**Background**

Tomography beamlines and metrology laboratories turn a sample while a beam or a probe looks at it. Any wobble of the axis blurs the result. They need a compact air bearing rotary stage with a 100 mm table, to sit at the top of a stack of other stages. We expect to sell 150 a year. It is a premium product: accuracy comes before cost.

**Goals**

- Carry 27 kg (264 N) on the table, and 78 N sideways at the table's face, on 5 bar air.
- Turn endlessly both ways at up to 200 rpm.
- Stop a 27 kg load, 160 mm across, from full speed within 6 s.
- Error motion below 150 nm radially and 100 nm axially.
- Stiffness of at least 80 N/µm axially and 30 N/µm radially.
- Angle known within 2 arcsec after calibration.
- A clear passage of at least 35 mm along the axis for the beam.

**Constraints**

- At most 140 x 125 mm in plan and 55 mm high, without mating plug and tube.
- At most 2 kg, since the stages below carry it.
- At most 12 L/min of free air. The laboratory supplies it dry, oil-free and filtered to 1 µm, through a 4 mm tube.
- Clean indoor air; no lubricant and no wear dust near the sample.
- The stage below has M6 threads on an 85 mm square. The bolts must be reachable from above with the table in place.
- Upright plates have four M5 clearance holes on 60 x 20 mm, for fixing by one side with the axis vertical.
- Sample fixtures have a 50 mm centring spigot and M4 screws on a 50 mm square.
- The existing servo drive supplies 48 V for motion and 5 V for sensing. Its cable ends in a female 15-way Micro-D connector to MIL-DTL-83513.

# The design

**What the loads ask for**

1. **The bearing sees three cases.** The payload presses down with 264 N. The side load of 78 N acts at the table's face, 17.5 mm above the middle of the journal, so it also tilts the rotor with 78 x 0.0175 = 1.4 N m. With no payload only the rotor's own 8 N or so presses down, and the bearing must still be stiff.

2. **Stopping sets the torque.** The load's inertia is ½ x 27 x 0.08² = 0.086 kg m², and the rotor adds about 0.001. From 20.9 rad/s in 6 s this takes 0.087 x 20.9 / 6 = 0.30 N m. Air drag hardly counts: the upper film, the largest, takes about 0.3 mN m at full speed.

**A spool round a fixed ring**

3. **Opposed thrust films.** A single film under the table would be held down by only 8 N when empty, and would float high and soft. So a hollow shaft joins the table above to a thrust disk below, and the two enclose a fixed bearing ring. The lower film preloads the upper one at any payload.

4. **Land sizes.** The upper land runs from 70 to 98 mm diameter, 3,690 mm². Payload and rotor need 272 / 3,690 = 0.07 N/mm², or 0.7 bar, from it on top of what balances the lower film. The lower land only preloads, so 66.5 to 84.4 mm is enough. The journal is 62 mm in diameter with 15.4 mm of straight bore: 78 / (62 x 15.4) = 0.08 N/mm², or 0.8 bar.

5. **Thin films, set by lapping.** Afloat and unloaded the films are 8.5 µm above, 5.5 µm below and 6.5 µm in the journal. Ring, shaft, table and disk are all aluminium 6061. A steel shaft in an aluminium ring would open the journal film by 11e-6 x 31 mm x 10 K = 3.4 µm when 10 K warmer, half the film again. Hard anodising protects the faces when the air is off and the rotor rests on them.

6. **A separate ring, not films cut in the housing.** The ring can be drilled from outside, lapped on all its film faces, and taken out for cleaning. Twenty radial feeds start in a channel round its rim, and each supplies one journal jet and one thrust jet. The housing closes the channel between two O-rings, so no drilling needs a plug. The jets are 0.07 mm in the thrust faces and 0.08 mm in the journal. The floors of their seats keep the pockets only 0.02 and 0.03 mm deep, because large air pockets make such films hammer.

7. **Exhaust.** Air from the corners between the films leaves through 1.2 mm vents in ring and disk. It crosses the motor room and blows out round the rotor's lower lip, which keeps dust out.

**Turning it without touching it**

8. **Direct drive.** A pinion on an 80 mm gear would pass 0.30 N m as 7.5 N sideways. At 30 N/µm that moves the axis by 0.25 µm whenever the speed changes, and the teeth shed dust. A ring motor touches nothing.

9. **Slotless stator.** A slotted one gives more torque for its size, but its teeth cog. The bought stator, 76 x 10 mm, gives 0.13 N m rated and 0.4 N m peak at 2.5 A. Two phases in series drop 2.5 x 9.8 = 25 V cold, and back EMF adds 3 V, which leaves room below 48 V for hot copper. Sixteen magnets on a steel yoke run 0.5 mm inside the winding.

10. **The encoder goes round the motor.** Stacked above it, the 10 mm ring would bring the height from 50 to 60 mm, over the limit of 55. Round it, the ring can be 100 mm across, which also helps accuracy: 2 arcsec is 0.5 µm at its rim. It has 15,744 lines, and one optical head reads it through a notch in the housing wall.

11. **A stainless carrier for the scale.** It grows with the stainless ring. It touches the aluminium disk only inside 54 mm diameter, well away from the lower film.

**Body, fixings and wiring**

12. **Housing.** It is 110 mm square and 41 mm high, with a 99 mm bore for the ring. The M6 bolts stand in its corners, where their 11 mm counterbores clear the table's rim by 4.6 mm. A ledge 6 mm thick carries the ring. Five M2.5 screws at 0.5 N m clamp it with about 5 kN; at a friction of 0.15 that holds 750 N against the 78 N.

13. **Table.** A 50 mm recess centres the fixtures. Eight stainless inserts take the M4 screws and are closed at the bottom, so an over-long screw can't press on the 1.4 mm of metal over the air film.

14. **Wiring.** No wire reaches the rotor. Three motor leads lie in a groove of the bottom cover, under the encoder ring. They and the head's eight wires plug into a small board that carries the Micro-D socket. The connector box is a plain cover that goes on last, so all plugging is done in the open.

**Making 150 a year**

- Round metal pieces are turned, the other metal ones milled from plate or flat bar; the circuit board is etched FR4. Casting tools wouldn't pay, and the accurate faces need machining anyway.
- Film pieces are ground, hard anodised, ground again and lapped. Each shaft is lapped to its own ring.
- The yoke is mild steel, to carry flux, and nickel plated.
- Bought: jets, O-rings, stator, magnets, encoder ring and head, connectors, air elbow, screws, spacers and pins.

**Assembly and service**

1. Wash the lapped ring, press in the jets and fit the O-rings.
2. Lower the ring into the housing, screw it from below, fit the elbow and turn on the air.
3. Lower table and shaft in from above and add the disk from below. Tighten eight M3 screws crosswise to 0.7 N m and measure the end float.
4. Screw on the magnet yoke with the carrier, then fit and centre the encoder ring.
5. Fit the read head on its bracket and set its 2.1 mm gap.
6. Slide on the cover with the stator. Two guide pins enter the housing about 3 mm before the stator reaches the magnets, and two threads jack the cover off again for service.
7. Fit the board, plug in the leads, and close the box.

**Check against the brief**

- Payload 264 N: to be tested; the greatest lift at 5 bar is estimated at 540 N.
- Side load 78 N: an estimated 2.4 µm of the 6.5 µm film; to be tested.
- 200 rpm, endless: met with a centred load; nothing rubs, and the encoder signal is only 52 kHz. Off centre, a full load must keep to the limit below, which is to be tested.
- Stop within 6 s: met, 0.0874 x 20.9 / 0.4 = 4.6 s.
- Error motion: to be tested on every stage.
- Stiffness: estimated at 94 N/µm axially and 37 N/µm radially; to be tested.
- 2 arcsec: to be tested without side load, missed when one comes and goes. With one head, 1 µm of eccentricity gives 4 arcsec, so the calibration map is essential, but it can't foresee the side load's 2.4 µm, which reads as up to 2.4 x 4 = 10 arcsec. A second head opposite the first must be added before release, to cancel this shift; the model has only one. Still to be worked out are its opening and cover on the far side, the way of its eight leads to the board, and a circuit there that joins the signals of both heads, since the socket has no free pin.
- Passage: met, 40 mm right through, where 35 is asked.
- Size: met, 124 x 110 x 50 mm against 140 x 125 x 55; the second head's cover may add at most 16 mm to the length.
- Mass: met, 1.6 kg of the 2 kg allowed.
- Air: met. With all jets choked, at a discharge coefficient of 0.8, 0.178 mm² x 0.16 L/s per mm² and bar x 6 bar absolute = 0.17 L/s, or 10 L/min, under the 12.
- No lubricant or wear dust: met while the air is on.
- Base, side, fixture and tube interfaces: met, with 6.6 mm holes on the 85 mm square outside the table's rim, M5 threads on 60 x 20 mm, a 50 mm H7 recess with M4 threads on a 50 mm square, and a 4 mm push-in elbow.
- Plug: the male 15-way Micro-D fits the drive's cable, and brings 48 V to the motor and 5 V to the head. The buyer must still give the cable's pin order, so that the board can be matched to it.
- Volume and premium cost: the processes suit 150 a year; not costed.

**Trade-offs, and what they leave open**

- The journal is lightly damped. Much over 7 µm of film it may hammer, and much under 6 µm it gets soft. The first stage must be tapped under load, to see that it rings down. If it doesn't, a slightly thicker shaft must be made, for a thinner film, and the stiffness worked out anew.
- Tilt capacity with the full payload is only about 7 N m by estimate, and 4 N m at the 4 bar to which the air may fall during an emergency stop. Less the side load's 1.4 N m, the load's centre must stay within 2.6 / 264 = 0.010 m, or 10 mm, of the axis at rest. At 200 rpm such an offset would pull sideways with 27 x 0.010 x 20.9² = 118 N, over the 78 N and from higher up, which could let the films touch. So the instructions, still to be written, must set a smaller limit for a full load at 200 rpm. Each millimetre of offset tilts the rotor with 0.264 N m by weight and 11.8 x h by its pull, where h is the height in metres of the load's centre above the middle of the journal. That allows 2.6 / (0.264 + 11.8 x h) mm, or 1.5 mm with the centre 100 mm above the table, where h is 0.1175. The pull, 18 N in that case, counts as part of the 78 N. Whether the samples can be centred so closely must be asked of the buyer before release.
- There is no brake. If the air fails, the stage relies on a check valve and a 3 litre reservoir upstream, which are not part of it. They give 1.5 L between 4.5 and 4 bar, about 9 s even at 10 L/min, but don't help if the tube comes off the stage itself. This stays open: the push-in elbow must give way to a fitting that locks the tube. The buyer must also be asked to install valve and reservoir, with a pressure switch that makes the drive brake at 4.5 bar, and to back up the drive's supply, since a power cut could take braking and air together.

design.py (build123d, millimetres) builds the pieces and their assembly, and ends with product, the parts list, where each made piece names the folder of its shop programs. Its other words: bodies: what moves as one, the first standing still; joins: how the copies of a body hold; joints: a tree, each at 0 in the pose drawn; cables: drawn only; order: each copy with the way it comes from, and how far; show: about six seconds of the product at work; stands: false if it is held, hung or bolted down; mounted: what a wall, door or bench holds; carries: the load of its use; yearly: how many are made in a year; spec: the ratings, loads, sizes and flows of such a product; drives: what moves each axis; tools: tool points with their payload; tolerances: datums, sizes and fits that matter, by piece. Part 1 of 2:

FILE: design.py
"""Direct-drive air bearing rotary stage with a 100 mm table."""

import math
from collections import namedtuple

from build123d import *


# ---- Threads and holes
Thread = namedtuple("Thread", "d pitch core clear")
M2_5 = Thread(2.5, 0.45, 2.05, 2.9)
M3 = Thread(3, 0.5, 2.5, 3.4)
M4 = Thread(4, 0.7, 3.3, 4.5)
M5 = Thread(5, 0.8, 4.2, 5.5)
M7_FINE = Thread(7, 0.5, 6.5, 7.4)
UNC_2_56 = Thread(2.18, 0.454, 1.85, 2.35)
Tapped = namedtuple("Tapped", "thread tap_depth drill_depth mouth")
POINT = math.tan(math.radians(31))  # height of a 118 degree drill point over its radius
EDGE = 0.3  # broken edges and lead-ins
LEAD_IN = 0.5  # on spigots

# ---- Housing
HOUSING_W, HOUSING_H, HOUSING_R, HOUSING_CHAMFER = 110, 41, 20, 2
SIDE = HOUSING_W / 2
BOLT_SQUARE, BOLT_HOLE, BOLT_CBORE = 85, 6.6, 11  # for M6 cap screws, ISO 4762
BOLT_CBORE_DEPTH = 15
BOLTS = [(i * BOLT_SQUARE / 2, j * BOLT_SQUARE / 2) for i, j in ((1, 1), (-1, 1), (-1, -1), (1, -1))]
ACCESSORY_LONG, ACCESSORY_SHORT = 95, 70
ACCESSORIES = [(i * a / 2, j * b / 2) for i, j in ((1, 1), (-1, 1), (-1, -1), (1, -1))
               for a, b in ((ACCESSORY_LONG, ACCESSORY_SHORT), (ACCESSORY_SHORT, ACCESSORY_LONG))]
ACCESSORY_TAP = Tapped(M4, 6.5, 8, 4.8)  # depths
SIDE_PITCH_X, SIDE_PITCH_Z, SIDE_LOW_Z = 60, 20, 11.5
SIDE_MOUNTS = [(i * SIDE_PITCH_X / 2, SIDE_LOW_Z + k * SIDE_PITCH_Z) for i in (-1, 1) for k in (0, 1)]
SIDE_TAP = Tapped(M5, 7.5, 8.8, 5.4)  # depths
PORT_AT = (0, 33)  # y, z of the M5 air port, ISO 16030
PORT_TAP = Tapped(M5, 4.8, 6.5, 5.3)  # the thread stops short of the bore that the O-rings slide in
EARTH_AT, EARTH_TAP = (34, 29.5), Tapped(M3, 5, 6, 3.3)  # for the user's bonding lead
SEAT_D, SEAT_LEAD_IN = 99, 0.8  # bore for the bearing ring
LEDGE_D = 85.8  # the ring is screwed down on this ledge
ROOM_D, ROOM_H = 103, 18  # motor and encoder room
NOTCH_W = 36.2  # from the room into the box

# ---- Air bearing
# The upper land is the larger, since it carries the load. With 27 kg on the table it floats on 0.0063 at 5 bar and on 0.0057 at 4 bar,
# where it can still lift 415 N, or bear 4 N m of tilt beside the 27 kg. At 4 bar the journal bears 78 N on 0.0025 of its film.
JOURNAL_FILM, UPPER_FILM, LOWER_FILM = 0.0065, 0.0085, 0.0055  # afloat at 5 bar with no load; a wider journal film would hammer
JOURNAL_D, RING_H = 62, 17
RING_Z = HOUSING_H - RING_H
RING_D = SEAT_D - 0.04  # it slides in on its two O-rings
Land = namedtuple("Land", "inner outer feeds")  # diameters; the orifices stand on the last
UPPER_LAND, LOWER_LAND, RELIEF_DEPTH = Land(70, 98, 84), Land(66.5, 84.4, 75.5), 0.5
RING_SCREWS, RING_SCREW_CIRCLE, RING_SCREW_ANGLE = 5, 92.5, 18  # from below through the ledge, between the feeds
RING_TAP, M2_5_CBORE_D, LEDGE_CBORE_DEPTH = Tapped(M2_5, 5.4, 6.8, 2.8), 5, 2.7
SEAL_BORE, SEAL_CORD = 96, 1.5
GROOVE_W, GROOVE_D, GROOVE_FROM_FACE = 2, SEAT_D - 2.3, 2.4  # 23% squeeze, ISO 3601-2
CHANNEL_W, CHANNEL_D = 8.6, 97
FEEDS, FEED_D, FEED_END_R, FEED_FROM_FACE = 10, 2.5, 35.5, 5.7
FEED_ROWS = (FEED_FROM_FACE, RING_H - FEED_FROM_FACE)
THRUST_JET, JOURNAL_JET = 0.07, 0.08
ORIFICE_SEAT_D, ORIFICE_PILOT_D, ORIFICE_L, ORIFICE_TIGHT = 2, 1.8, 2, 0.02
FOOT_D, FOOT_L = ORIFICE_SEAT_D - 0.1, 0.5  # the end of each seat, where the reamer doesn't go
THROAT_D = 1.2  # the hole through the floor of each seat
NOSE_D, NOSE_L = THROAT_D - 0.04, 1  # of the journal's orifices; it fills the throat, which would else hammer
JOURNAL_PILOT_D, JOURNAL_TAPER_L = FOOT_D - 0.03, 0.2  # their pilot fills the foot likewise, since it too lies on the film's side of the press fit
JOURNAL_BAND_L = 0.7  # they are tight only over this, so that pressing them home spares the seat's floor
THRUST_POCKET, JOURNAL_POCKET = 0.02, 0.03  # the seats' floors set these; pockets much deeper would hammer
THRUST_SEAT_DEPTH, JOURNAL_SEAT_R = ORIFICE_L + THRUST_POCKET, JOURNAL_D / 2 + JOURNAL_POCKET + NOSE_L
VENT_D, VENT_R = 1.2, 32.45
RING_VENTS, DISK_VENTS, DISK_VENT_ANGLE = RING_SCREWS, 4, 45

# ---- Rotor
APERTURE_D = 40
TABLE_D, TABLE_H, TABLE_CHAMFER = 100, 9, 1.5
TABLE_Z = HOUSING_H + UPPER_FILM
FACE_D, FACE_STEP = 85, 0.5  # raised mounting face
RIM_RELIEF = 0.5  # under the rim
RECESS_D, RECESS_DEPTH, RECESS_CHAMFER = 50, 3, 0.7
INSERTS, INSERT_SQUARE = 8, 50  # every other insert lies on this square
INSERT_R = INSERT_SQUARE / math.sqrt(2)
INSERT_SEAT_D, INSERT_SUNK = 8, 0.1
INSERT_HEAD_D, INSERT_HEAD_H = INSERT_SEAT_D - 0.1, 0.6
INSERT_L, INSERT_THREAD_END, INSERT_NECK_D, INSERT_NECK_L = 7.1, 6, 6.3, 1.1  # its closed end stays 0.4 off the table's floor
PAYLOAD_TAP = Tapped(M4, 5, 6.1, 4)  # in the insert, flat-bottomed
INSERT_TAP = Tapped(M7_FINE, 6.85, 7.6, 7)  # flat-bottomed
PILOT_D, PILOT_PLAY, PILOT_L = 43, 0.03, 3
SPIGOT_D = PILOT_D - PILOT_PLAY
PILOT_DEPTH = PILOT_L + 0.3
SHAFT_L = RING_H + UPPER_FILM + LOWER_FILM  # as clamped and afloat
SHAFT_Z = RING_Z - LOWER_FILM
ROTOR_SCREWS, ROTOR_SCREW_R, ROTOR_SCREW_ANGLE, ROTOR_SCREW_L = 8, 27.5, 22.5, 25
ROTOR_SCREW_TORQUE = 0.7  # N m, which gives 1.2 kN a screw
CLAMP_SET, AIR_SPREAD = 0.002, 0.001  # at that torque the screws close the thrust gap by the first, and the air opens it by the second
CLAMP_SWELL = 0.001  # and the screws swell the journal by this
SHAFT_D, SHAFT_FREE_L = JOURNAL_D - 2 * JOURNAL_FILM - CLAMP_SWELL, SHAFT_L + CLAMP_SET - AIR_SPREAD  # as lapped
TABLE_TAP = Tapped(M3, 5.5, 6.3, 3.3)
DISK_D, DISK_H = LOWER_LAND.outer + 2 * EDGE, 6.5
M3_CBORE_D, DISK_CBORE_DEPTH = 6, 3.2
DISK_Z = SHAFT_Z - DISK_H
SHORT_SCREW_L = 8  # M2.5 screws of ring, read head and bracket
LONG_SCREW_L = 10  # M2.5 screws of yoke and board

# ---- Encoder
SCALE_D, SCALE_BORE, SCALE_H = 100.25, 80, 10  # stock ring, 15,744 lines at 20 micron
SCALE_SCREWS, SCALE_SCREW_R, SCALE_HOLE_D, SCALE_GRIP, SCALE_SCREW_L = 6, 45, 3.5, 7, 10
SCALE_PILOT_D, SCALE_PILOT_BORE, SCALE_PILOT_L = SCALE_BORE - 0.1, 77.4, 2  # its play lets the ring be centred with a dial gauge
CARRIER_D, CARRIER_PAD_D, CARRIER_PAD_H, CARRIER_HUB_T, CARRIER_RIM_T = 96, 54, 0.5, 2.5, 3
SCALE_Z = DISK_Z - CARRIER_PAD_H - CARRIER_RIM_T
HEAD_L, HEAD_W, HEAD_H, RIDE_HEIGHT = 22, 11, 8, 2.1
HEAD_X = -(SCALE_D / 2 + RIDE_HEIGHT)
HEAD_SCREW_X, HEAD_SCREW_PITCH = HEAD_X - 5.5, 14
HEAD_SCREWS = [(HEAD_SCREW_X, j * HEAD_SCREW_PITCH / 2) for j in (-1, 1)]
HEAD_TRAVEL = 0.6  # of its slots, to set the ride height

# ---- Motor: slotless, 16 poles, 12 coils, 0.16 N m/A
POLES, MAGNET_W, MAGNET_H, MAGNET_T = 16, 10, 9, 3
YOKE_FLATS, YOKE_COLLAR_D, YOKE_COLLAR_H = 57, 60, 2.1
YOKE_H, YOKE_Z = MAGNET_H + YOKE_COLLAR_H, DISK_Z - CARRIER_HUB_T
YOKE_SPIGOT_D, YOKE_SPIGOT_L = PILOT_D - 0.07, CARRIER_HUB_T + DISK_H - PILOT_DEPTH  # with room for the nickel
YOKE_LIP_D, YOKE_LIP_L = 42.5, 3.1  # runs in the cover's hole
YOKE_SCREWS, YOKE_SCREW_R, YOKE_GRIP = 4, 24.5, 3
STATOR_D, STATOR_BORE, STATOR_H = 76, 71, 10  # the bonded stack of the frameless stator
STATOR_BOND = 0.1  # on diameter
COILS, WINDING_BORE, WINDING_H = 12, 64.8, 10.4
COIL_WINDOW_W, COIL_WINDOW_H = 10.5, 4.4
LEAD_Y, LEAD_X, LEAD_PITCH = -15, -32, 1.2  # where the three leads leave the winding

# ---- Bottom cover
COVER_Z, COVER_T, COVER_PLAY, EAR_PLAY = 0.3, 3, 0.1, 0.6  # only its round edge pilots it
COVER_TOP = COVER_Z + COVER_T
COVER_HOLE_D = YOKE_LIP_D + 1  # the exhaust air leaves through this gap
COVER_SCREWS = [(i * 33.5, j * 46) for i, j in ((1, 1), (-1, 1), (-1, -1), (1, -1))]
GUIDES = [(i * 47.5, -i * 34.5) for i in (1, -1)]  # pins that enter the housing 3 before the stator reaches the magnets
GUIDE_D, GUIDE_L = 3, 16
GUIDE_SEAT_D, GUIDE_CLEAR_D, GUIDE_CLEAR_DEPTH = GUIDE_D - 0.02, GUIDE_D + 0.2, GUIDE_L - COVER_T + 0.5
JACKS = [(i * 43.7, -i * 31.7) for i in (1, -1)]  # M3 threads beside the pins, to jack the cover off against the magnets
EAR_W, EAR_BLEND = 8, 3.5
COVER_RIM_D, COVER_RIM_H = 78.8, 2.6  # locates the stator
LEAD_GROOVE_W, LEAD_GROOVE_DEPTH, LEAD_GROOVE_X = 4.4, 1.3, -29
BUTTON_L, BUTTON_CBORE_D, COVER_CBORE_DEPTH = 6, 5.2, 1.6  # M2.5 button screws
COVER_TAP = Tapped(M2_5, 5.3, 6, 2.8)

# ---- Connector box; places on it are y, z, and levels count from its outer face
BOX_NEAR, BOX_FAR, BOX_LOW, BOX_TOP, BOX_DEPTH = -35, 33, 0.4, 26, 14
BOX_X = -SIDE - BOX_DEPTH
BOX_BEVEL, BOX_BEVEL_END, BOX_BEVEL_CLEAR = 2.3, -22, 0.5
BOX_SCREWS = [(-29.5, 20.5), (-29.5, 5.5), (22.5, 21.5)]
BOX_SCREW_L, BOX_CBORE_D, BOX_CBORE_DEPTH = 16, 6, 2.2  # low heads, DIN 7984
BOX_TAP = Tapped(M3, 6, 7, 3.3)
BOARD_SCREWS, BOARD_HEAD_HOLE_D = [(-15, 12), (15.5, 19.5)], 5.2  # their heads stand free in the box's face
SIGHT_HOLES, SIGHT_D = [(-10.3, 9.7), (-3.7, 9.7)], 2  # supply lamp, read head's set-up lamp
DOWELS, DOWEL_D, DOWEL_L = [(-29.5, 13), (29.5, 23.2)], 2.5, 6
DOWEL_OUT, DOWEL_SEAT_D, DOWEL_CLEAR_D = 2.5, DOWEL_D - 0.02, 2.7
DOWEL_SEAT_DEPTH, DOWEL_CLEAR_DEPTH = DOWEL_L - DOWEL_OUT + 1, DOWEL_OUT + 0.5
POCKET_NEAR, POCKET_FAR, POCKET_LOW, POCKET_TOP, POCKET_R = -25.5, 26, 1.9, 24.5, 2.1
BOX_WALL, POST_R = 2, 2.7
POST_FOOT_R, POST_FOOT_LEVEL = BOX_CBORE_D / 2 + 0.8, BOX_CBORE_DEPTH + 1  # the post's foot walls in the far screw's counterbore

# ---- Connection board
BOARD_T, SPACER_D, SPACER_BORE, SPACER_L, SPACER_LEVEL = 1.6, 5, 2.7, 4, 2.5
BOARD_LEVEL = SPACER_LEVEL + SPACER_L  # of its outer face, which carries the parts
BOARD_X = BOX_X + BOARD_LEVEL
BOARD_NEAR, BOARD_FAR, BOARD_LOW, BOARD_TOP, BOARD_R = -19, 19.3, 2.7, 23.8, 1
BOARD_STEP_Y, BOARD_STEP_Z, BOARD_TAB_TOP = -11.5, 7.3, 18.2  # the leads pass under both of its ends
BOARD_HOLE_D = 3.2  # the board floats until the socket is fast to the box
Header = namedtuple("Header", "at turn pins pitch w back front h")  # its mouth faces down before it is turned
HEAD_HEADER = Header((4.5, 9), -90, 8, 1, 10, 1.7, 2.6, 2.9)  # JST SH
MOTOR_HEADER = Header((-3, 18.4), 90, 3, 1.5, 8.2, 2.8, 3.3, 2)  # Molex Pico-Lock
PLUG_IN, PLUG_OUT, PLUG_GRIP = 3, 1.5, 0.015  # the shroud grips the plug all round
LOOP_R, FOLD_Y, HEAD_LEAD_LEVEL, HEAD_LEAD_PITCH = 4, 20.5, 9.9, 0.62  # the leads' way round the board's ends

# ---- Socket in the box's far end: Micro-D, 15 pins, MIL-DTL-83513; a straight key locks its plug from behind
SOCKET_Z, SOCKET_LEVEL = 12.7, BOARD_LEVEL + BOARD_T / 2
SOCKET_FLANGE_L, SOCKET_FLANGE_W, SOCKET_FLANGE_T, SOCKET_SCREW_PITCH = 23.7, 7.8, 2.4, 18.16
SOCKET_SHELL_L, SOCKET_SHELL_W, SOCKET_SHELL_H = 12.3, 4.7, 4.65
SOCKET_BODY_L, SOCKET_BODY_W, SOCKET_BODY_H, SOCKET_TAIL_L = 14, 6.8, 4, 3.2
SOCKET_PITCH, SOCKET_ROW_GAP, SOCKET_ROWS = 1.27, 1.09, (8, 7)  # on the board's outer and inner face; pins 1 and 9 are the uppermost
SOCKET_SCREWS = [SOCKET_Z + k * SOCKET_SCREW_PITCH / 2 for k in (-1, 1)]
JACK_POST_AF, JACK_POST_H, JACK_POST_STUD_L = 3.18, 4.75, 6.35  # MIL-DTL-83513/5
SOCKET_TAP = Tapped(UNC_2_56, 4.7, 5.4, 2.3)
GATE_W, GATE_FROM, GATE_LEVEL = SOCKET_BODY_L + 0.3, 24, SOCKET_LEVEL - SOCKET_BODY_W / 2 - 0.2  # the box's opening for it

# ---- Head bracket, in the box's places and levels
SHELF_T, SHELF_LEVEL, TONGUE_W, TONGUE_L = 3, 8.5, NOTCH_W - 0.2, 2
SHELF_Z = ROOM_H - SHELF_T
PLATE_T, BRACKET_R, CHEEK_Y, LUG_Y, LUG_TOP = 3, 1.7, 12.8, -11.2, 24
POST_LEVEL, NEAR_POST_LOW, FAR_POST_Y, FAR_POST_TOP = BOARD_LEVEL + BOARD_T, 9.4, 18.5, 22.5
ARM_END, ARM_LOW, ARM_TOP = BOX_FAR - 0.2, 5.8, 18.5  # it shuts the box's opening behind the socket
BRACKET_SCREWS = [(-14.6, 21), (22.5, 13)]
BRACKET_TAP = Tapped(M2_5, 5.7, 6.5, 2.8)

# ---- Air elbow; levels count from the housing's side
ELBOW_D, ELBOW_SEAL_T, ELBOW_BODY_FROM, ELBOW_BODY_TO = 10, 0.4, 1.2, 11.6
ELBOW_CAP_D, ELBOW_CAP_H, ELBOW_STEM_D, ELBOW_STUD_L, ELBOW_BORE = 8.4, 1.2, 6, 3.6, 2.5
ELBOW_ARM_LEVEL, ELBOW_ARM_D, ELBOW_ARM_L, ELBOW_NECK_D, ELBOW_NECK_L = 6.6, 9.6, 13.5, 7, 6.5
RELEASE_D, RELEASE_T, RELEASE_GAP, RELEASE_SLEEVE_D, TUBE_D = 10.4, 1.4, 1, 6, 4

UP = (Align.CENTER, Align.CENTER, Align.MIN)
DOWN = (Align.CENTER, Align.CENTER, Align.MAX)


# ---- Shared features
def ring_of(radius, count, angle=0):
    """Places evenly spaced on a circle."""
    turns = [math.radians(angle + 360 * k / count) for k in range(count)]
    return [(radius * math.cos(t), radius * math.sin(t)) for t in turns]


def half_section(points):
    """The sketch of a round piece, from (radius, z) points."""
    with BuildSketch(Plane.XZ) as section:
        with BuildLine():
            Polyline(*points, close=True)
        make_face()
    return section.sketch


def hole_form(*steps):
    """The room of a hole that goes down from z = 0, from (diameter, depth) steps."""
    points = [(0, 0), *((d / 2, -depth) for d, depth in steps)]
    if steps[-1][0]:
        points.append((0, -steps[-1][1]))
    with BuildPart() as form:
        revolve(half_section(points), Axis.Z)
    return form.part


def drilled(d, depth):
    return hole_form((d, 0), (d, depth), (0, depth + POINT * d / 2))


def tapped(tap, flat=False):
    d, core = tap.thread.d, tap.thread.core
    mouth = [(tap.mouth, 0), (d, (tap.mouth - d) / 2)] if tap.mouth > d else [(d, 0)]
    point = [] if flat else [(0, tap.drill_depth + POINT * core / 2)]
    return hole_form(*mouth, (d, tap.tap_depth), (core, tap.tap_depth), (core, tap.drill_depth), *point)


def from_below(places, z):
    return Locations(*[Location((x, y, z), (180, 0, 0)) for x, y in places])


def from_box_side(places):
    return Locations(*[Location((-SIDE, y, z), (0, -90, 0)) for y, z in places])


def rounded_outline(corners):
    """A sketch from (x, y, radius) corners."""
    with BuildSketch() as outline:
        with BuildLine():
            Polyline(*[c[:2] for c in corners], close=True)
        make_face()
        for x, y, radius in corners:
            if radius:
                fillet(outline.vertices().sort_by_distance((x, y, 0))[0], radius)
    return outline.sketch


def cover_outline(tongue_x, fitted=False, ears=True):
    """The housing's underside opening, or the cover that is fitted in it: a disk, a tongue toward the box and six ears."""
    play, ear_play = (COVER_PLAY, EAR_PLAY) if fitted else (0, 0)
    radius = (ROOM_D - play) / 2
    with BuildSketch() as outline:
        Circle(radius)
        Rectangle(-tongue_x, NOTCH_W - ear_play, align=(Align.MAX, Align.CENTER))
        for x, y in COVER_SCREWS + GUIDES if ears else ():
            SlotCenterPoint((x * 0.8, y * 0.8), (x, y), EAR_W + EAR_PLAY - ear_play)
        roots = [v for v in outline.vertices() if abs(math.hypot(v.X, v.Y) - radius) < 1e-3 and abs(v.Y) > 1]
        fillet(roots, EAR_BLEND + play / 2)
    return outline.sketch


# ---- Fixed link
def make_housing():
    with BuildPart() as housing:
        with BuildSketch():
            RectangleRounded(HOUSING_W, HOUSING_W, HOUSING_R)
        extrude(amount=HOUSING_H)
        chamfer(housing.edges().group_by(Axis.Z)[-1], HOUSING_CHAMFER)
        chamfer(housing.edges().group_by(Axis.Z)[0], EDGE)
        # seat of the bearing ring, on its ledge
        with Locations((0, 0, HOUSING_H)):
            add(hole_form((SEAT_D + 2 * SEAT_LEAD_IN * math.tan(math.radians(30)), 0), (SEAT_D, SEAT_LEAD_IN), (SEAT_D, RING_H),
                          (LEDGE_D, RING_H), (LEDGE_D, HOUSING_H)), mode=Mode.SUBTRACT)
        # motor room with its notch, the recesses of the cover's ears, and lead-ins for cover and thrust disk
        extrude(cover_outline(-SIDE - 1, ears=False), ROOM_H, dir=(0, 0, 1), mode=Mode.SUBTRACT)
        extrude(cover_outline(-SIDE - 1), COVER_TOP, dir=(0, 0, 1), mode=Mode.SUBTRACT)
        for diameter, z, size in ((ROOM_D, 0, LEAD_IN), (LEDGE_D, ROOM_H, EDGE)):
            with Locations((0, 0, z)):
                Cone(diameter / 2 + size, diameter / 2 - size, 2 * size, align=UP, mode=Mode.SUBTRACT)
        with from_below(ring_of(RING_SCREW_CIRCLE / 2, RING_SCREWS, RING_SCREW_ANGLE), ROOM_H):
            add(hole_form((M2_5_CBORE_D, 0), (M2_5_CBORE_D, LEDGE_CBORE_DEPTH), (M2_5.clear, LEDGE_CBORE_DEPTH), (M2_5.clear, RING_Z - ROOM_H)), mode=Mode.SUBTRACT)
        with from_below(GUIDES, COVER_TOP):
            add(hole_form((GUIDE_CLEAR_D + 2 * LEAD_IN, 0), (GUIDE_CLEAR_D, LEAD_IN), (GUIDE_CLEAR_D, GUIDE_CLEAR_DEPTH),
                          (0, GUIDE_CLEAR_DEPTH + POINT * GUIDE_CLEAR_D / 2)), mode=Mode.SUBTRACT)
        with Locations(*[(x, y, HOUSING_H) for x, y in BOLTS]):
            CounterBoreHole(BOLT_HOLE / 2, BOLT_CBORE / 2, BOLT_CBORE_DEPTH)
        with Locations(*[(x, y, HOUSING_H) for x, y in ACCESSORIES]):
            add(tapped(ACCESSORY_TAP), mode=Mode.SUBTRACT)
        with Locations(*[Location((x, -SIDE, z), (90, 0, 0)) for x, z in SIDE_MOUNTS]):
            add(tapped(SIDE_TAP), mode=Mode.SUBTRACT)
        with from_below(COVER_SCREWS, COVER_TOP):
            add(tapped(COVER_TAP), mode=Mode.SUBTRACT)
        for places, tap in (([PORT_AT], PORT_TAP), ([EARTH_AT], EARTH_TAP), (BOX_SCREWS, BOX_TAP), (BRACKET_SCREWS, BRACKET_TAP)):
            with from_box_side(places):
                add(tapped(tap), mode=Mode.SUBTRACT)
        with from_box_side(DOWELS):
            add(hole_form((DOWEL_D + 2 * EDGE, 0), (DOWEL_SEAT_D, EDGE), (DOWEL_SEAT_D, DOWEL_SEAT_DEPTH),
                          (0, DOWEL_SEAT_DEPTH + POINT * DOWEL_D / 2)), mode=Mode.SUBTRACT)
    return housing.part


def feed_planes(radius, z):
    """One plane at each feed, with its z pointing outward."""
    return [Plane((x, y, z), (0, 0, 1), (x, y, 0)) for x, y in ring_of(radius, FEEDS)]


def orifice_seat(floor, end):
    """The steps of a seat from where its reamer stops: foot, flat floor and throat."""
    return (ORIFICE_SEAT_D, floor - FOOT_L), (FOOT_D, floor - FOOT_L), (FOOT_D, floor), (THROAT_D, floor), (THROAT_D, end)


def make_bearing_ring():
    bore, rim = JOURNAL_D / 2, RING_D / 2
    near, far, channel = GROOVE_FROM_FACE - GROOVE_W / 2, GROOVE_FROM_FACE + GROOVE_W / 2, (RING_H - CHANNEL_W) / 2
    lower, upper = ([(bore, RELIEF_DEPTH + EDGE), (bore + EDGE, RELIEF_DEPTH), (land.inner / 2, RELIEF_DEPTH), (land.inner / 2, 0), (rim - edge, 0), (rim, edge),
                     (rim, near), (GROOVE_D / 2, near), (GROOVE_D / 2, far), (rim, far), (rim, channel), (CHANNEL_D / 2, channel)]
                    for land, edge in ((LOWER_LAND, LEAD_IN), (UPPER_LAND, EDGE)))
    with BuildPart() as ring:
        revolve(half_section(lower + [(r, RING_H - z) for r, z in reversed(upper)]), Axis.Z)
        # radial feeds; a journal orifice goes down each from outside, and stops on the floor of its seat
        feed = rim - FEED_END_R
        step = POINT * (FEED_D - ORIFICE_SEAT_D) / 2
        with Locations(*[plane for z in FEED_ROWS for plane in feed_planes(rim, z)]):
            add(hole_form((FEED_D, 0), (FEED_D, feed), (ORIFICE_SEAT_D, feed + step), *orifice_seat(rim - JOURNAL_SEAT_R, rim - bore + 1)), mode=Mode.SUBTRACT)
        # seats of the thrust orifices, each with its branch from a feed
        seat = hole_form((ORIFICE_SEAT_D, 0), *orifice_seat(THRUST_SEAT_DEPTH, FEED_FROM_FACE))
        with Locations(*[(x, y, RING_H) for x, y in ring_of(UPPER_LAND.feeds / 2, FEEDS)]):
            add(seat, mode=Mode.SUBTRACT)
        with from_below(ring_of(LOWER_LAND.feeds / 2, FEEDS), 0):
            add(seat, mode=Mode.SUBTRACT)
        # vents from the corner between the upper film and the journal film
        with PolarLocations(VENT_R, RING_VENTS, RING_SCREW_ANGLE):
            Hole(VENT_D / 2)
        with from_below(ring_of(RING_SCREW_CIRCLE / 2, RING_SCREWS, RING_SCREW_ANGLE), 0):
            add(tapped(RING_TAP), mode=Mode.SUBTRACT)
    return ring.part


def make_ring_seal():
    with BuildPart() as seal:
        Torus((SEAL_BORE + SEAL_CORD) / 2, SEAL_CORD / 2)
    return seal.part


def make_thrust_orifice():
    """Its metering face is at z = 0. Pilot and taper lead it in; it is tight only in the depth of its seat, so that it lifts no lip on the land."""
    jet, throat, seat, tight, pilot = THRUST_JET / 2, THROAT_D / 2, ORIFICE_SEAT_D / 2, (ORIFICE_SEAT_D + ORIFICE_TIGHT) / 2, ORIFICE_PILOT_D / 2
    with BuildPart() as orifice:
        revolve(half_section([(jet, 0), (seat, 0), (seat, -0.4), (tight, -0.4), (tight, FOOT_L + EDGE - ORIFICE_L), (pilot, FOOT_L - ORIFICE_L), (pilot, -ORIFICE_L),
                              (throat, -ORIFICE_L), (throat, -0.6), (jet, -0.25)]), Axis.Z)
    return orifice.part


def make_journal_orifice():
    """Its metering face is at z = 0, on a nose that slips through the floor of its seat."""
    jet, throat, tight, pilot = JOURNAL_JET / 2, THROAT_D / 2, (ORIFICE_SEAT_D + ORIFICE_TIGHT) / 2, JOURNAL_PILOT_D / 2
    band, back = -NOSE_L - FOOT_L - JOURNAL_TAPER_L, -NOSE_L - ORIFICE_L
    with BuildPart() as orifice:
        revolve(half_section([(jet, 0), (NOSE_D / 2, 0), (NOSE_D / 2, -NOSE_L), (pilot, -NOSE_L), (pilot, -NOSE_L - FOOT_L), (tight, band),
                              (tight, band - JOURNAL_BAND_L), (pilot, back), (throat, back), (throat, -NOSE_L - 0.6), (jet, -0.25)]), Axis.Z)
    return orifice.part


def make_bottom_cover():
    with BuildPart() as cover:
        extrude(cover_outline(-SIDE + EDGE, fitted=True), COVER_T, dir=(0, 0, 1))
        chamfer(cover.edges().group_by(Axis.Z)[-1], EDGE)
        with BuildSketch(Plane.XY.offset(COVER_T)):
            Circle(COVER_RIM_D / 2)
            Circle((STATOR_D + STATOR_BOND) / 2, mode=Mode.SUBTRACT)
        extrude(amount=COVER_RIM_H)
        chamfer(cover.faces().sort_by(Axis.Z)[-1].inner_wires()[0].edges(), LEAD_IN)
        Hole(COVER_HOLE_D / 2)
        # groove for the motor leads, through the rim and along the tongue
        with BuildSketch(Plane.XY.offset(COVER_T - LEAD_GROOVE_DEPTH)):
            SlotCenterPoint(((LEAD_GROOVE_X - SIDE) / 2, LEAD_Y), (LEAD_GROOVE_X, LEAD_Y), LEAD_GROOVE_W)
        extrude(amount=LEAD_GROOVE_DEPTH + COVER_RIM_H, mode=Mode.SUBTRACT)
        with from_below(COVER_SCREWS, 0):
            CounterBoreHole(M2_5.clear / 2, BUTTON_CBORE_D / 2, COVER_CBORE_DEPTH)
        with Locations(*GUIDES):
            Hole(GUIDE_SEAT_D / 2)
        with Locations(*JACKS):
            Hole(M3.d / 2)
    return cover.part


def make_stator_stack():
    """The stator's back iron of bonded laminations; it comes from the motor's maker with the winding potted in, sized and true to the bore."""
    with BuildPart() as stack:
        Cylinder(STATOR_D / 2, STATOR_H, align=UP)
        chamfer(stack.edges().filter_by(GeomType.CIRCLE), EDGE)
        Hole(STATOR_BORE / 2)
    return stack.part


def make_motor_winding():
    """Twelve coils of 100 turns in star, 4.9 ohm a phase, potted as one ring; the boss for the leads keys it to the cover's groove."""
    radius = STATOR_BORE / 2
    with BuildPart() as winding:
        Cylinder(radius, WINDING_H, align=UP)
        Hole(WINDING_BORE / 2)
        for x, y in ring_of(radius, COILS):
            with BuildSketch(Plane((x, y, WINDING_H / 2), (-y, x, 0), (x, y, 0))):
                SlotOverall(COIL_WINDOW_W, COIL_WINDOW_H)
            extrude(amount=WINDING_BORE / 2 - radius - 1, mode=Mode.SUBTRACT)
        with Locations((0, 0, WINDING_H)):
            with PolarLocations((radius + WINDING_BORE / 2) / 2, COILS, 180 / COILS):
                Box(5, 1.5, 1.5, rotation=(45, 0, 0), mode=Mode.SUBTRACT)
        with Locations((LEAD_X, LEAD_Y, 0)):
            Box(3, LEAD_GROOVE_W - 0.4, LEAD_GROOVE_DEPTH - 0.1, align=(Align.MIN, Align.CENTER, Align.MAX))
    return winding.part


def make_read_head():
    """Its window is at x = 0 and looks toward +x; its mounting face is at z = 0."""
    with BuildPart() as head:
        Box(HEAD_H, HEAD_L, HEAD_W, align=(Align.MAX, Align.CENTER, Align.MAX))
        chamfer(head.edges().filter_by(Axis.Z), EDGE)
        with Locations((0, 0, -HEAD_W / 2)):
            Box(0.6, 9, 6, mode=Mode.SUBTRACT)
        with Locations(*[(x - HEAD_X, y) for x, y in HEAD_SCREWS]):
            Hole(M2_5.d / 2)
    return head.part


def bracket_outline():
    """The plate that lies on the housing's side: it bridges the read head, and its cheeks shut the notch beside it."""
    near = -TONGUE_W / 2
    return rounded_outline([
        (near, ARM_LOW, 0), (-CHEEK_Y, ARM_LOW, 0), (-CHEEK_Y, SHELF_Z, BRACKET_R), (CHEEK_Y, SHELF_Z, BRACKET_R), (CHEEK_Y, ARM_LOW, 0), (ARM_END, ARM_LOW, 0),
        (ARM_END, ARM_TOP, 0), (FAR_POST_Y, ARM_TOP, BRACKET_R), (FAR_POST_Y, FAR_POST_TOP, 0), (CHEEK_Y, FAR_POST_TOP, 0), (CHEEK_Y, ROOM_H, BRACKET_R),
        (LUG_Y, ROOM_H, BRACKET_R), (LUG_Y, LUG_TOP, 0), (near, LUG_TOP, 0)])


def shelf_outline():
    """The shelf that the read head hangs under, with a post for the board at each end."""
    near = -TONGUE_W / 2
    return rounded_outline([
        (near, NEAR_POST_LOW, 0), (-CHEEK_Y, NEAR_POST_LOW, 0), (-CHEEK_Y, SHELF_Z, BRACKET_R), (FAR_POST_Y, SHELF_Z, 0), (FAR_POST_Y, FAR_POST_TOP, 0),
        (CHEEK_Y, FAR_POST_TOP, 0), (CHEEK_Y, ROOM_H, BRACKET_R), (near, ROOM_H, 0)])


def tongue_outline():
    with BuildSketch() as outline:
        with Locations((0, SHELF_Z + SHELF_T / 2)):
            Rectangle(TONGUE_W, SHELF_T)
    return outline.sketch


def make_head_bracket():
    """Its tongue enters the housing's notch, which sets its height and its side."""
    with BuildPart() as bracket:
        extrude(Pos(Z=BOX_DEPTH) * bracket_outline(), PLATE_T, dir=(0, 0, -1))
        extrude(Pos(Z=BOX_DEPTH) * shelf_outline(), BOX_DEPTH - POST_LEVEL, dir=(0, 0, -1))
        extrude(Pos(Z=BOX_DEPTH) * tongue_outline(), TONGUE_L, dir=(0, 0, 1))
        chamfer(bracket.edges().group_by(Axis.Z)[-1], EDGE)
        # the board touches the posts only
        with Locations((0, SHELF_Z, SHELF_LEVEL)):
            Box(2 * CHEEK_Y, 2 * LUG_TOP, SHELF_LEVEL, align=DOWN, mode=Mode.SUBTRACT)
        with Locations(*BRACKET_SCREWS):
            Hole(M2_5.clear / 2)
        with Locations(*BOARD_SCREWS):
            Hole(M2_5.d / 2)
        with BuildSketch(Plane.XZ.offset(-SHELF_Z)):
            with Locations(*[(y, x - BOX_X) for x, y in HEAD_SCREWS]):
                SlotCenterToCenter(HEAD_TRAVEL, M2_5.clear, rotation=90)
        extrude(amount=-SHELF_T, mode=Mode.SUBTRACT)
    return bracket.part


def pocket_corners(post_r):
    """The box's room, round the post of its far screw or round the post's foot."""
    y, z = BOX_SCREWS[2][0] - post_r, BOX_SCREWS[2][1] - post_r
    return [(POCKET_NEAR, POCKET_LOW, POCKET_R), (POCKET_FAR, POCKET_LOW, POCKET_R), (POCKET_FAR, z, POCKET_R), (y, z, post_r),
            (y, POCKET_TOP, POCKET_R), (POCKET_NEAR, POCKET_TOP, POCKET_R)]


def gate_corners():
    """The opening in the box's far wall, which passes over the socket's body."""
    low, top, out = SOCKET_Z - GATE_W / 2, SOCKET_Z + GATE_W / 2, BOX_FAR + 3 * POCKET_R
    return [(GATE_FROM, low, POCKET_R), (out, low, POCKET_R), (out, top, POCKET_R), (GATE_FROM, top, POCKET_R)]


def make_connector_box():
    """A plain cover that goes on after all is plugged; it lies on its outer face, open side up."""
    with BuildPart() as box:
        with Locations((BOX_NEAR, BOX_LOW, 0)):
            Box(BOX_FAR - BOX_NEAR, BOX_TOP - BOX_LOW, BOX_DEPTH, align=Align.MIN)
        chamfer(box.edges().group_by(Axis.Z)[0], EDGE)
        # short bevel on the near top edge, which runs out in a cone
        reach, line = BOX_BEVEL + BOX_BEVEL_CLEAR, BOX_TOP + BOX_BEVEL_CLEAR
        with BuildSketch(Plane.YZ.offset(BOX_BEVEL_END)):
            Polygon((line - reach, 0), (line, 0), (line, reach), align=None)
        extrude(amount=BOX_NEAR - BOX_BEVEL_END, mode=Mode.SUBTRACT)
        with Locations((BOX_BEVEL_END, line, 0)):
            Cone(reach, 0, reach, align=UP, mode=Mode.SUBTRACT)
        for level, post_r in ((BOX_WALL, POST_FOOT_R), (POST_FOOT_LEVEL, POST_R)):
            extrude(Pos(Z=level) * rounded_outline(pocket_corners(post_r)), BOX_DEPTH, dir=(0, 0, 1), mode=Mode.SUBTRACT)
        extrude(Pos(Z=GATE_LEVEL) * rounded_outline(gate_corners()), BOX_DEPTH, dir=(0, 0, 1), mode=Mode.SUBTRACT)
        with from_below(BOX_SCREWS, 0):
            CounterBoreHole(M3.clear / 2, BOX_CBORE_D / 2, BOX_CBORE_DEPTH)
        with from_below(BOARD_SCREWS, 0):
            Cylinder(BOARD_HEAD_HOLE_D / 2, BOX_WALL, align=DOWN, mode=Mode.SUBTRACT)
        with from_below(SIGHT_HOLES, 0):
            Cylinder(SIGHT_D / 2, BOX_WALL, align=DOWN, mode=Mode.SUBTRACT)
        with Locations(*[(y, z, BOX_DEPTH) for y, z in DOWELS]):
            add(drilled(DOWEL_CLEAR_D, DOWEL_CLEAR_DEPTH), mode=Mode.SUBTRACT)
        with Locations(*[Location((BOX_FAR, z, SOCKET_LEVEL), (0, 90, 0)) for z in SOCKET_SCREWS]):
            add(tapped(SOCKET_TAP), mode=Mode.SUBTRACT)
    return box.part


def board_outline():
    """Seen from its outer face, where x runs against y; the socket straddles the tab at its far end."""
    tab = BOX_FAR - SOCKET_BODY_H
    corners = [(BOARD_NEAR, BOARD_TOP), (BOARD_FAR, BOARD_TOP), (BOARD_FAR, BOARD_TAB_TOP), (tab, BOARD_TAB_TOP), (tab, BOARD_STEP_Z), (BOARD_FAR, BOARD_STEP_Z),
               (BOARD_FAR, BOARD_LOW), (BOARD_STEP_Y, BOARD_LOW), (BOARD_STEP_Y, BOARD_STEP_Z), (BOARD_NEAR, BOARD_STEP_Z)]
    return rounded_outline([(-y, z, 0 if y == tab else BOARD_R) for y, z in corners])


def make_connection_board():
    with BuildPart() as board:
        extrude(board_outline(), BOARD_T, dir=(0, 0, 1))
        with Locations(*[(-y, z) for y, z in BOARD_SCREWS]):
            Hole(BOARD_HOLE_D / 2)
        with Locations(*[(-y, z) for y, z in SIGHT_HOLES[1:]]):
            Hole(SIGHT_D / 2)
    return board.part


# ---- Rotating link
def make_table():
    bore, pilot, rim, recess, floor = APERTURE_D / 2, PILOT_D / 2, TABLE_D / 2, RECESS_D / 2, TABLE_H - RECESS_DEPTH
    rim_top = TABLE_H - FACE_STEP
    with BuildPart() as table:
        revolve(half_section([
            (bore, PILOT_DEPTH), (pilot, PILOT_DEPTH), (pilot, LEAD_IN), (pilot + LEAD_IN, 0),
            (UPPER_LAND.outer / 2, 0), (UPPER_LAND.outer / 2 + RIM_RELIEF, RIM_RELIEF), (rim - EDGE, RIM_RELIEF), (rim, RIM_RELIEF + EDGE),
            (rim, rim_top - TABLE_CHAMFER), (rim - TABLE_CHAMFER, rim_top), (FACE_D / 2, rim_top), (FACE_D / 2, TABLE_H),
            (recess + RECESS_CHAMFER, TABLE_H), (recess, TABLE_H - RECESS_CHAMFER), (recess, floor), (bore + EDGE, floor), (bore, floor - EDGE)]), Axis.Z)
        with Locations((0, 0, TABLE_H)):
            with PolarLocations(INSERT_R, INSERTS):
                Cylinder(INSERT_SEAT_D / 2, INSERT_HEAD_H + INSERT_SUNK, align=DOWN, mode=Mode.SUBTRACT)
                add(tapped(INSERT_TAP, flat=True), mode=Mode.SUBTRACT)
        with from_below(ring_of(ROTOR_SCREW_R, ROTOR_SCREWS, ROTOR_SCREW_ANGLE), 0):
            add(tapped(TABLE_TAP), mode=Mode.SUBTRACT)
    return table.part


def make_table_insert():
    """M4 inside, for the user's screws, which may go 5 deep; a longer one stops in the insert, and never loads the floor over the air film. Its top is at z = 0."""
    head, neck, body = INSERT_HEAD_D / 2, INSERT_NECK_D / 2, M7_FINE.d / 2
    neck_end = INSERT_HEAD_H + INSERT_NECK_L
    with BuildPart() as insert:
        revolve(half_section([(0, 0), (head, 0), (head, -INSERT_HEAD_H), (neck, -INSERT_HEAD_H), (neck, -neck_end), (body, -neck_end),
                              (body, body - neck - INSERT_THREAD_END), (neck, -INSERT_THREAD_END), (neck, EDGE - INSERT_L), (neck - EDGE, -INSERT_L), (0, -INSERT_L)]), Axis.Z)
        add(tapped(PAYLOAD_TAP, flat=True), mode=Mode.SUBTRACT)
    return insert.part


def make_shaft():
    """Its length between the shoulders sets both thrust films."""
    bore, spigot, journal = APERTURE_D / 2, SPIGOT_D / 2, SHAFT_D / 2
    lower = [(bore, -PILOT_L), (spigot - LEAD_IN, -PILOT_L), (spigot, LEAD_IN - PILOT_L), (spigot, 0), (journal - EDGE, 0), (journal, EDGE)]
    with BuildPart() as shaft:
        revolve(half_section(lower + [(r, SHAFT_L - z) for r, z in reversed(lower)]), Axis.Z)
        with PolarLocations(ROTOR_SCREW_R, ROTOR_SCREWS, ROTOR_SCREW_ANGLE):
            Hole(M3.clear / 2)
    return shaft.part


def make_thrust_disk():
    bore, rim = PILOT_D / 2, DISK_D / 2
    lower = [(bore, LEAD_IN), (bore + LEAD_IN, 0), (rim - EDGE, 0), (rim, EDGE)]
    with BuildPart() as disk:
        revolve(half_section(lower + [(r, DISK_H - z) for r, z in reversed(lower)]), Axis.Z)
        with from_below(ring_of(ROTOR_SCREW_R, ROTOR_SCREWS, ROTOR_SCREW_ANGLE), 0):
            CounterBoreHole(M3.clear / 2, M3_CBORE_D / 2, DISK_CBORE_DEPTH)
        with PolarLocations(YOKE_SCREW_R, YOKE_SCREWS):
            Hole(M2_5.d / 2)
        with PolarLocations(VENT_R, DISK_VENTS, DISK_VENT_ANGLE):
            Hole(VENT_D / 2)
    return disk.part


def make_scale_carrier():
    """Stainless like the encoder ring, so that the two grow alike; it touches the thrust disk only at its pad, z = 0, well inside the land."""
    bore, pad, rim, pilot, inner = PILOT_D / 2, CARRIER_PAD_D / 2, CARRIER_D / 2, SCALE_PILOT_D / 2, SCALE_PILOT_BORE / 2
    seat = -CARRIER_PAD_H - CARRIER_RIM_T
    end = seat - SCALE_PILOT_L
    with BuildPart() as carrier:
        revolve(half_section([
            (bore, 0), (pad, 0), (pad, -CARRIER_PAD_H), (rim - EDGE, -CARRIER_PAD_H), (rim, -CARRIER_PAD_H - EDGE), (rim, seat + EDGE), (rim - EDGE, seat),
            (pilot, seat), (pilot, end + LEAD_IN), (pilot - LEAD_IN, end), (inner, end), (inner, -CARRIER_HUB_T), (bore + LEAD_IN, -CARRIER_HUB_T),
            (bore, LEAD_IN - CARRIER_HUB_T)]), Axis.Z)
        with PolarLocations(YOKE_SCREW_R, YOKE_SCREWS):
            Hole(M2_5.clear / 2)
        with PolarLocations(SCALE_SCREW_R, SCALE_SCREWS):
            Hole(M3.d / 2)
    return carrier.part


def make_magnet_yoke():
    """Its seat on the scale carrier is at z = 0; its spigot centres the carrier and enters the thrust disk."""
    bore, spigot, collar, lip, end = APERTURE_D / 2, YOKE_SPIGOT_D / 2, YOKE_COLLAR_D / 2, YOKE_LIP_D / 2, -YOKE_H - YOKE_LIP_L
    with BuildPart() as yoke:
        revolve(half_section([
            (bore, YOKE_SPIGOT_L), (spigot - LEAD_IN, YOKE_SPIGOT_L), (spigot, YOKE_SPIGOT_L - LEAD_IN), (spigot, 0), (collar - EDGE, 0), (collar, -EDGE),
            (collar, -YOKE_H), (lip, -YOKE_H), (lip, end + EDGE), (lip - EDGE, end), (bore + EDGE, end), (bore, end + EDGE)]), Axis.Z)
        # one flat for each magnet, up to the collar that sets their height
        with BuildSketch(Plane.XY.offset(-YOKE_H)):
            Circle(collar + 1)
            RegularPolygon(YOKE_FLATS / 2, POLES, major_radius=False, rotation=180 / POLES, mode=Mode.SUBTRACT)
        extrude(amount=MAGNET_H, mode=Mode.SUBTRACT)
        with from_below(ring_of(YOKE_SCREW_R, YOKE_SCREWS), -YOKE_H):
            CounterBoreHole(M2_5.clear / 2, M2_5_CBORE_D / 2, YOKE_H - YOKE_GRIP, YOKE_H)
    return yoke.part


def make_magnet():
    with BuildPart() as magnet:
        Box(MAGNET_T, MAGNET_W, MAGNET_H, align=(Align.MIN, Align.CENTER, Align.MIN))
        chamfer(magnet.edges().filter_by(Axis.Z), 0.2)
    return magnet.part


def make_encoder_ring():
    """Its seat is at z = 0; the lines are on its rim."""
    with BuildPart() as scale_ring:
        Cylinder(SCALE_D / 2, SCALE_H, align=DOWN)
        Hole(SCALE_BORE / 2)
        chamfer(scale_ring.edges().filter_by(GeomType.CIRCLE), LEAD_IN)
        with from_below(ring_of(SCALE_SCREW_R, SCALE_SCREWS), -SCALE_H):
            CounterBoreHole(SCALE_HOLE_D / 2, M3_CBORE_D / 2, SCALE_H - SCALE_GRIP)
    return scale_ring.part


# ---- Standard parts
def socket_screw(thread, length, head_d, head_h, key, button=False):
    radius, rim, tip = thread.d / 2, head_d / 2, 0.12 * thread.d
    with BuildPart() as screw:
        with BuildSketch(Plane.XZ):
            with BuildLine():
                Polyline((0, head_h), (0, -length), (radius - tip, -length), (radius, tip - length), (radius, 0), (rim, 0))
                if button:
                    Line((rim, 0), (rim, 0.2))
                    RadiusArc((rim, 0.2), (0.4 * rim, head_h), -1.1 * rim)
                    Line((0.4 * rim, head_h), (0, head_h))
                else:
                    Polyline((rim, 0), (rim, 0.9 * head_h), (rim - 0.08 * head_h, head_h), (0, head_h))
            make_face()
        revolve(axis=Axis.Z)
        with BuildSketch(Plane.XY.offset(head_h)):
            RegularPolygon(key / 2, 6, major_radius=False)
        extrude(amount=-0.55 * head_h, mode=Mode.SUBTRACT)
    return screw.part


def make_rotor_screw():
    return socket_screw(M3, ROTOR_SCREW_L, 5.5, 3, 2.5)


def make_box_screw():
    return socket_screw(M3, BOX_SCREW_L, 5.5, 2, 2)


def make_encoder_ring_screw():
    return socket_screw(M3, SCALE_SCREW_L, 5.5, 3, 2.5)


def make_short_screw():
    return socket_screw(M2_5, SHORT_SCREW_L, 4.5, 2.5, 2)


def make_long_screw():
    return socket_screw(M2_5, LONG_SCREW_L, 4.5, 2.5, 2)


def make_button_screw():
    return socket_screw(M2_5, BUTTON_L, 4.7, 1.4, 1.5, button=True)


def dowel_pin(d, length):
    with BuildPart() as pin:
        Cylinder(d / 2, length, align=UP)
        chamfer(pin.edges().filter_by(GeomType.CIRCLE), d / 10)
    return pin.part


def make_box_dowel():
    return dowel_pin(DOWEL_D, DOWEL_L)


def make_guide_pin():
    return dowel_pin(GUIDE_D, GUIDE_L)


def make_board_spacer():
    with BuildPart() as spacer:
        Cylinder(SPACER_D / 2, SPACER_L, align=UP)
        Hole(SPACER_BORE / 2)
    return spacer.part


def make_socket():
    """The back of its flange is at z = 0; its two rows of tails lie on the two faces of the board."""
    with BuildPart() as socket:
        with BuildSketch():
            RectangleRounded(SOCKET_FLANGE_L, SOCKET_FLANGE_W, 1)
            with GridLocations(SOCKET_SCREW_PITCH, 0, 2, 1):
                Circle(UNC_2_56.clear / 2, mode=Mode.SUBTRACT)
        extrude(amount=SOCKET_FLANGE_T)
        with BuildSketch(Plane.XY.offset(SOCKET_FLANGE_T)) as shell:
            Trapezoid(SOCKET_SHELL_L, SOCKET_SHELL_W, 80)
            fillet(shell.vertices(), 1.5)
        extrude(amount=SOCKET_SHELL_H)
        with BuildSketch():
            RectangleRounded(SOCKET_BODY_L, SOCKET_BODY_W, 1)
        extrude(amount=-SOCKET_BODY_H)
        for side, pins in zip((-1, 1), SOCKET_ROWS):
            with Locations((0, side * SOCKET_ROW_GAP / 2, SOCKET_FLANGE_T + SOCKET_SHELL_H)), GridLocations(SOCKET_PITCH, 0, pins, 1):
                Cylinder(0.45, 3.5, align=DOWN, mode=Mode.SUBTRACT)
            with Locations((0, side * (BOARD_T + EDGE) / 2, -SOCKET_BODY_H)), GridLocations(SOCKET_PITCH, 0, pins, 1):
                Box(0.5, EDGE, SOCKET_TAIL_L, align=DOWN)
    return socket.part


def make_jack_post():
    with BuildPart() as post:
        with BuildSketch():
            RegularPolygon(JACK_POST_AF / 2, 6, major_radius=False)
        extrude(amount=JACK_POST_H)
        Cylinder(UNC_2_56.d / 2, JACK_POST_STUD_L, align=DOWN)
        with Locations((0, 0, JACK_POST_H)):
            Hole(UNC_2_56.d / 2, JACK_POST_H - 1)
    return post.part


def plug_section(header, less=0):
    """Across the plug; the rib at one side is its key."""
    width, height = header.pins * header.pitch + 0.4 - 2 * less, header.h - 0.9 - 2 * less
    with BuildSketch(Plane.XZ.offset(header.front - PLUG_IN)) as section:
        with Locations((0, header.h / 2)):
            Rectangle(width, height)
        with Locations((width / 2, header.h / 2 + height / 4)):
            Rectangle(0.6, height / 2)
    return section.sketch


def board_header(header):
    with BuildPart() as shroud:
        with Locations((0, -header.front, 0)):
            Box(header.w, header.front + header.back, header.h, align=(Align.CENTER, Align.MIN, Align.MIN))
        extrude(plug_section(header, PLUG_GRIP), PLUG_IN, dir=(0, -1, 0), mode=Mode.SUBTRACT)
    return shroud.part


def lead_plug(header):
    with BuildPart() as plug:
        extrude(plug_section(header), PLUG_IN + PLUG_OUT, dir=(0, -1, 0))
    return plug.part

def make_head_header():
    return board_header(HEAD_HEADER)


def make_head_plug():
    return lead_plug(HEAD_HEADER)


def make_motor_header():
    return board_header(MOTOR_HEADER)


def make_motor_plug():
    return lead_plug(MOTOR_HEADER)


def make_elbow_stem():
    """The hollow screw that the elbow swivels on; the housing's side is at z = 0."""
    stud, stem, cap, top = M5.d / 2, ELBOW_STEM_D / 2, ELBOW_CAP_D / 2, ELBOW_BODY_TO + ELBOW_CAP_H
    with BuildPart() as hollow_screw:
        revolve(half_section([
            (ELBOW_BORE / 2, -ELBOW_STUD_L), (stud - LEAD_IN, -ELBOW_STUD_L), (stud, LEAD_IN - ELBOW_STUD_L), (stud, ELBOW_SEAL_T),
            (ELBOW_D / 2, ELBOW_SEAL_T), (ELBOW_D / 2, ELBOW_BODY_FROM), (stem, ELBOW_BODY_FROM), (stem, ELBOW_BODY_TO), (cap, ELBOW_BODY_TO),
            (cap, top - EDGE), (cap - EDGE, top), (0, top), (0, ELBOW_ARM_LEVEL + 2), (ELBOW_BORE / 2, ELBOW_ARM_LEVEL + 2)]), Axis.Z)
        with Locations((0, 0, ELBOW_ARM_LEVEL)):
            Cylinder(ELBOW_BORE / 2 - 0.1, ELBOW_D, rotation=(90, 0, 0), mode=Mode.SUBTRACT)
        with BuildSketch(Plane.XY.offset(top)):
            RegularPolygon(1.5, 6, major_radius=False)
        extrude(amount=-2.5, mode=Mode.SUBTRACT)
    return hollow_screw.part


def make_elbow_body():
    arm = Plane((0, 0, ELBOW_ARM_LEVEL), (1, 0, 0), (0, 1, 0))
    with BuildPart() as body:
        with Locations((0, 0, ELBOW_BODY_FROM)):
            Cylinder(ELBOW_D / 2, ELBOW_BODY_TO - ELBOW_BODY_FROM, align=UP)
        chamfer(body.edges().filter_by(GeomType.CIRCLE), EDGE)
        with Locations(arm):
            Cylinder(ELBOW_NECK_D / 2, ELBOW_NECK_L, align=UP)
        with Locations(arm.offset(ELBOW_NECK_L)):
            Cone(ELBOW_NECK_D / 2, ELBOW_ARM_D / 2, 1, align=UP)
        with Locations(arm.offset(ELBOW_ARM_L)):
            Cylinder(ELBOW_ARM_D / 2, ELBOW_ARM_L - ELBOW_NECK_L - 1, align=DOWN)
            add(hole_form((RELEASE_SLEEVE_D, 0), (RELEASE_SLEEVE_D, 2), (RELEASE_SLEEVE_D + 1, 2), (RELEASE_SLEEVE_D + 1, 4), (TUBE_D, 4), (TUBE_D, 9),
                          (ELBOW_BORE, 9), (ELBOW_BORE, ELBOW_ARM_L)), mode=Mode.SUBTRACT)
        Hole(ELBOW_STEM_D / 2)
        with Locations((0, 0, ELBOW_ARM_LEVEL)):
            Cylinder(ELBOW_STEM_D / 2 + 0.7, 3.4, mode=Mode.SUBTRACT)
    return body.part


def make_elbow_release_ring():
    """The end of the elbow's arm is at z = 0."""
    bore, sleeve, rim, top = TUBE_D / 2 + 0.05, RELEASE_SLEEVE_D / 2, RELEASE_D / 2, RELEASE_GAP + RELEASE_T
    with BuildPart() as release:
        revolve(half_section([(bore, -3), (sleeve, -3), (sleeve + 0.4, -2), (sleeve, -2), (sleeve, RELEASE_GAP), (rim, RELEASE_GAP), (rim, top - EDGE),
                              (rim - EDGE, top), (bore + EDGE, top), (bore, top - EDGE)]), Axis.Z)
    return release.part


def make_elbow_washer():
    with BuildPart() as washer:
        Cylinder(ELBOW_CAP_D / 2, ELBOW_SEAL_T, align=UP)
        Hole(M5.d / 2)
    return washer.part


# ---- Places
FLIP = Rot(180, 0, 0)
ON_BOX = Plane((BOX_X, 0, 0), (0, 1, 0), (1, 0, 0)).location
ON_BOARD = Plane((BOARD_X, 0, 0), (0, -1, 0), (-1, 0, 0)).location
ON_PORT = Plane((-SIDE, *PORT_AT), (0, 0, 1), (-1, 0, 0)).location
ON_SOCKET = Plane((BOX_X + SOCKET_LEVEL, BOX_FAR, SOCKET_Z), (0, 0, 1), (0, 1, 0)).location
THRUST_ORIFICES = [*[Location((x, y, HOUSING_H - THRUST_POCKET)) for x, y in ring_of(UPPER_LAND.feeds / 2, FEEDS)],
                   *[Location((x, y, RING_Z + THRUST_POCKET)) * FLIP for x, y in ring_of(LOWER_LAND.feeds / 2, FEEDS)]]
JOURNAL_ORIFICES = [plane.location * FLIP for z in FEED_ROWS for plane in feed_planes(JOURNAL_D / 2 + JOURNAL_POCKET, RING_Z + z)]


def on_board(header):
    return ON_BOARD * Pos(-header.at[0], header.at[1]) * Rot(Z=header.turn)


if __name__ == "__main__":
    seal, thrust_orifice, journal_orifice, insert, magnet = make_ring_seal(), make_thrust_orifice(), make_journal_orifice(), make_table_insert(), make_magnet()
    rotor_screw, box_screw, short_screw, long_screw = make_rotor_screw(), make_box_screw(), make_short_screw(), make_long_screw()
    button_screw, scale_screw, dowel, guide_pin = make_button_screw(), make_encoder_ring_screw(), make_box_dowel(), make_guide_pin()
    spacer, jack_post = make_board_spacer(), make_jack_post()
    assembly = Compound(children=[
        Location((0, 0, 0)) * make_housing(),  # Housing-1
        Location((0, 0, RING_Z)) * make_bearing_ring(),  # Bearing ring-1
        *[Location((0, 0, z)) * seal for z in (RING_Z + GROOVE_FROM_FACE, HOUSING_H - GROOVE_FROM_FACE)],  # Ring seal
        *[Location((x, y, ROOM_H + LEDGE_CBORE_DEPTH)) * FLIP * short_screw for x, y in ring_of(RING_SCREW_CIRCLE / 2, RING_SCREWS, RING_SCREW_ANGLE)],  # Ring screw, thread lock
        *[place * thrust_orifice for place in THRUST_ORIFICES],  # Thrust orifice
        *[place * journal_orifice for place in JOURNAL_ORIFICES],  # Journal orifice
        Location((0, 0, TABLE_Z)) * make_table(),  # Table-1
        *[Location((x, y, TABLE_Z + TABLE_H - INSERT_SUNK)) * insert for x, y in ring_of(INSERT_R, INSERTS)],  # Table insert
        Location((0, 0, SHAFT_Z)) * make_shaft(),  # Shaft-1
        Location((0, 0, DISK_Z)) * make_thrust_disk(),  # Thrust disk-1
        *[Location((x, y, DISK_Z + DISK_CBORE_DEPTH)) * FLIP * rotor_screw for x, y in ring_of(ROTOR_SCREW_R, ROTOR_SCREWS, ROTOR_SCREW_ANGLE)],  # Rotor screw, thread lock
        Location((0, 0, DISK_Z)) * make_scale_carrier(),  # Scale carrier-1
        Location((0, 0, YOKE_Z)) * make_magnet_yoke(),  # Magnet yoke-1
        *[Rot(Z=360 * k / POLES) * Location((YOKE_FLATS / 2, 0, YOKE_Z - YOKE_H)) * magnet for k in range(POLES)],  # Magnet
        *[Location((x, y, YOKE_Z - YOKE_GRIP)) * FLIP * long_screw for x, y in ring_of(YOKE_SCREW_R, YOKE_SCREWS)],  # Yoke screw, thread lock
        Location((0, 0, SCALE_Z)) * make_encoder_ring(),  # Encoder ring-1
        *[Location((x, y, SCALE_Z - SCALE_GRIP)) * FLIP * scale_screw for x, y in ring_of(SCALE_SCREW_R, SCALE_SCREWS)],  # Encoder ring screw, thread lock
        Location((0, 0, COVER_Z)) * make_bottom_cover(),  # Bottom cover-1
        *[Location((x, y, COVER_Z)) * guide_pin for x, y in GUIDES],  # Guide pin
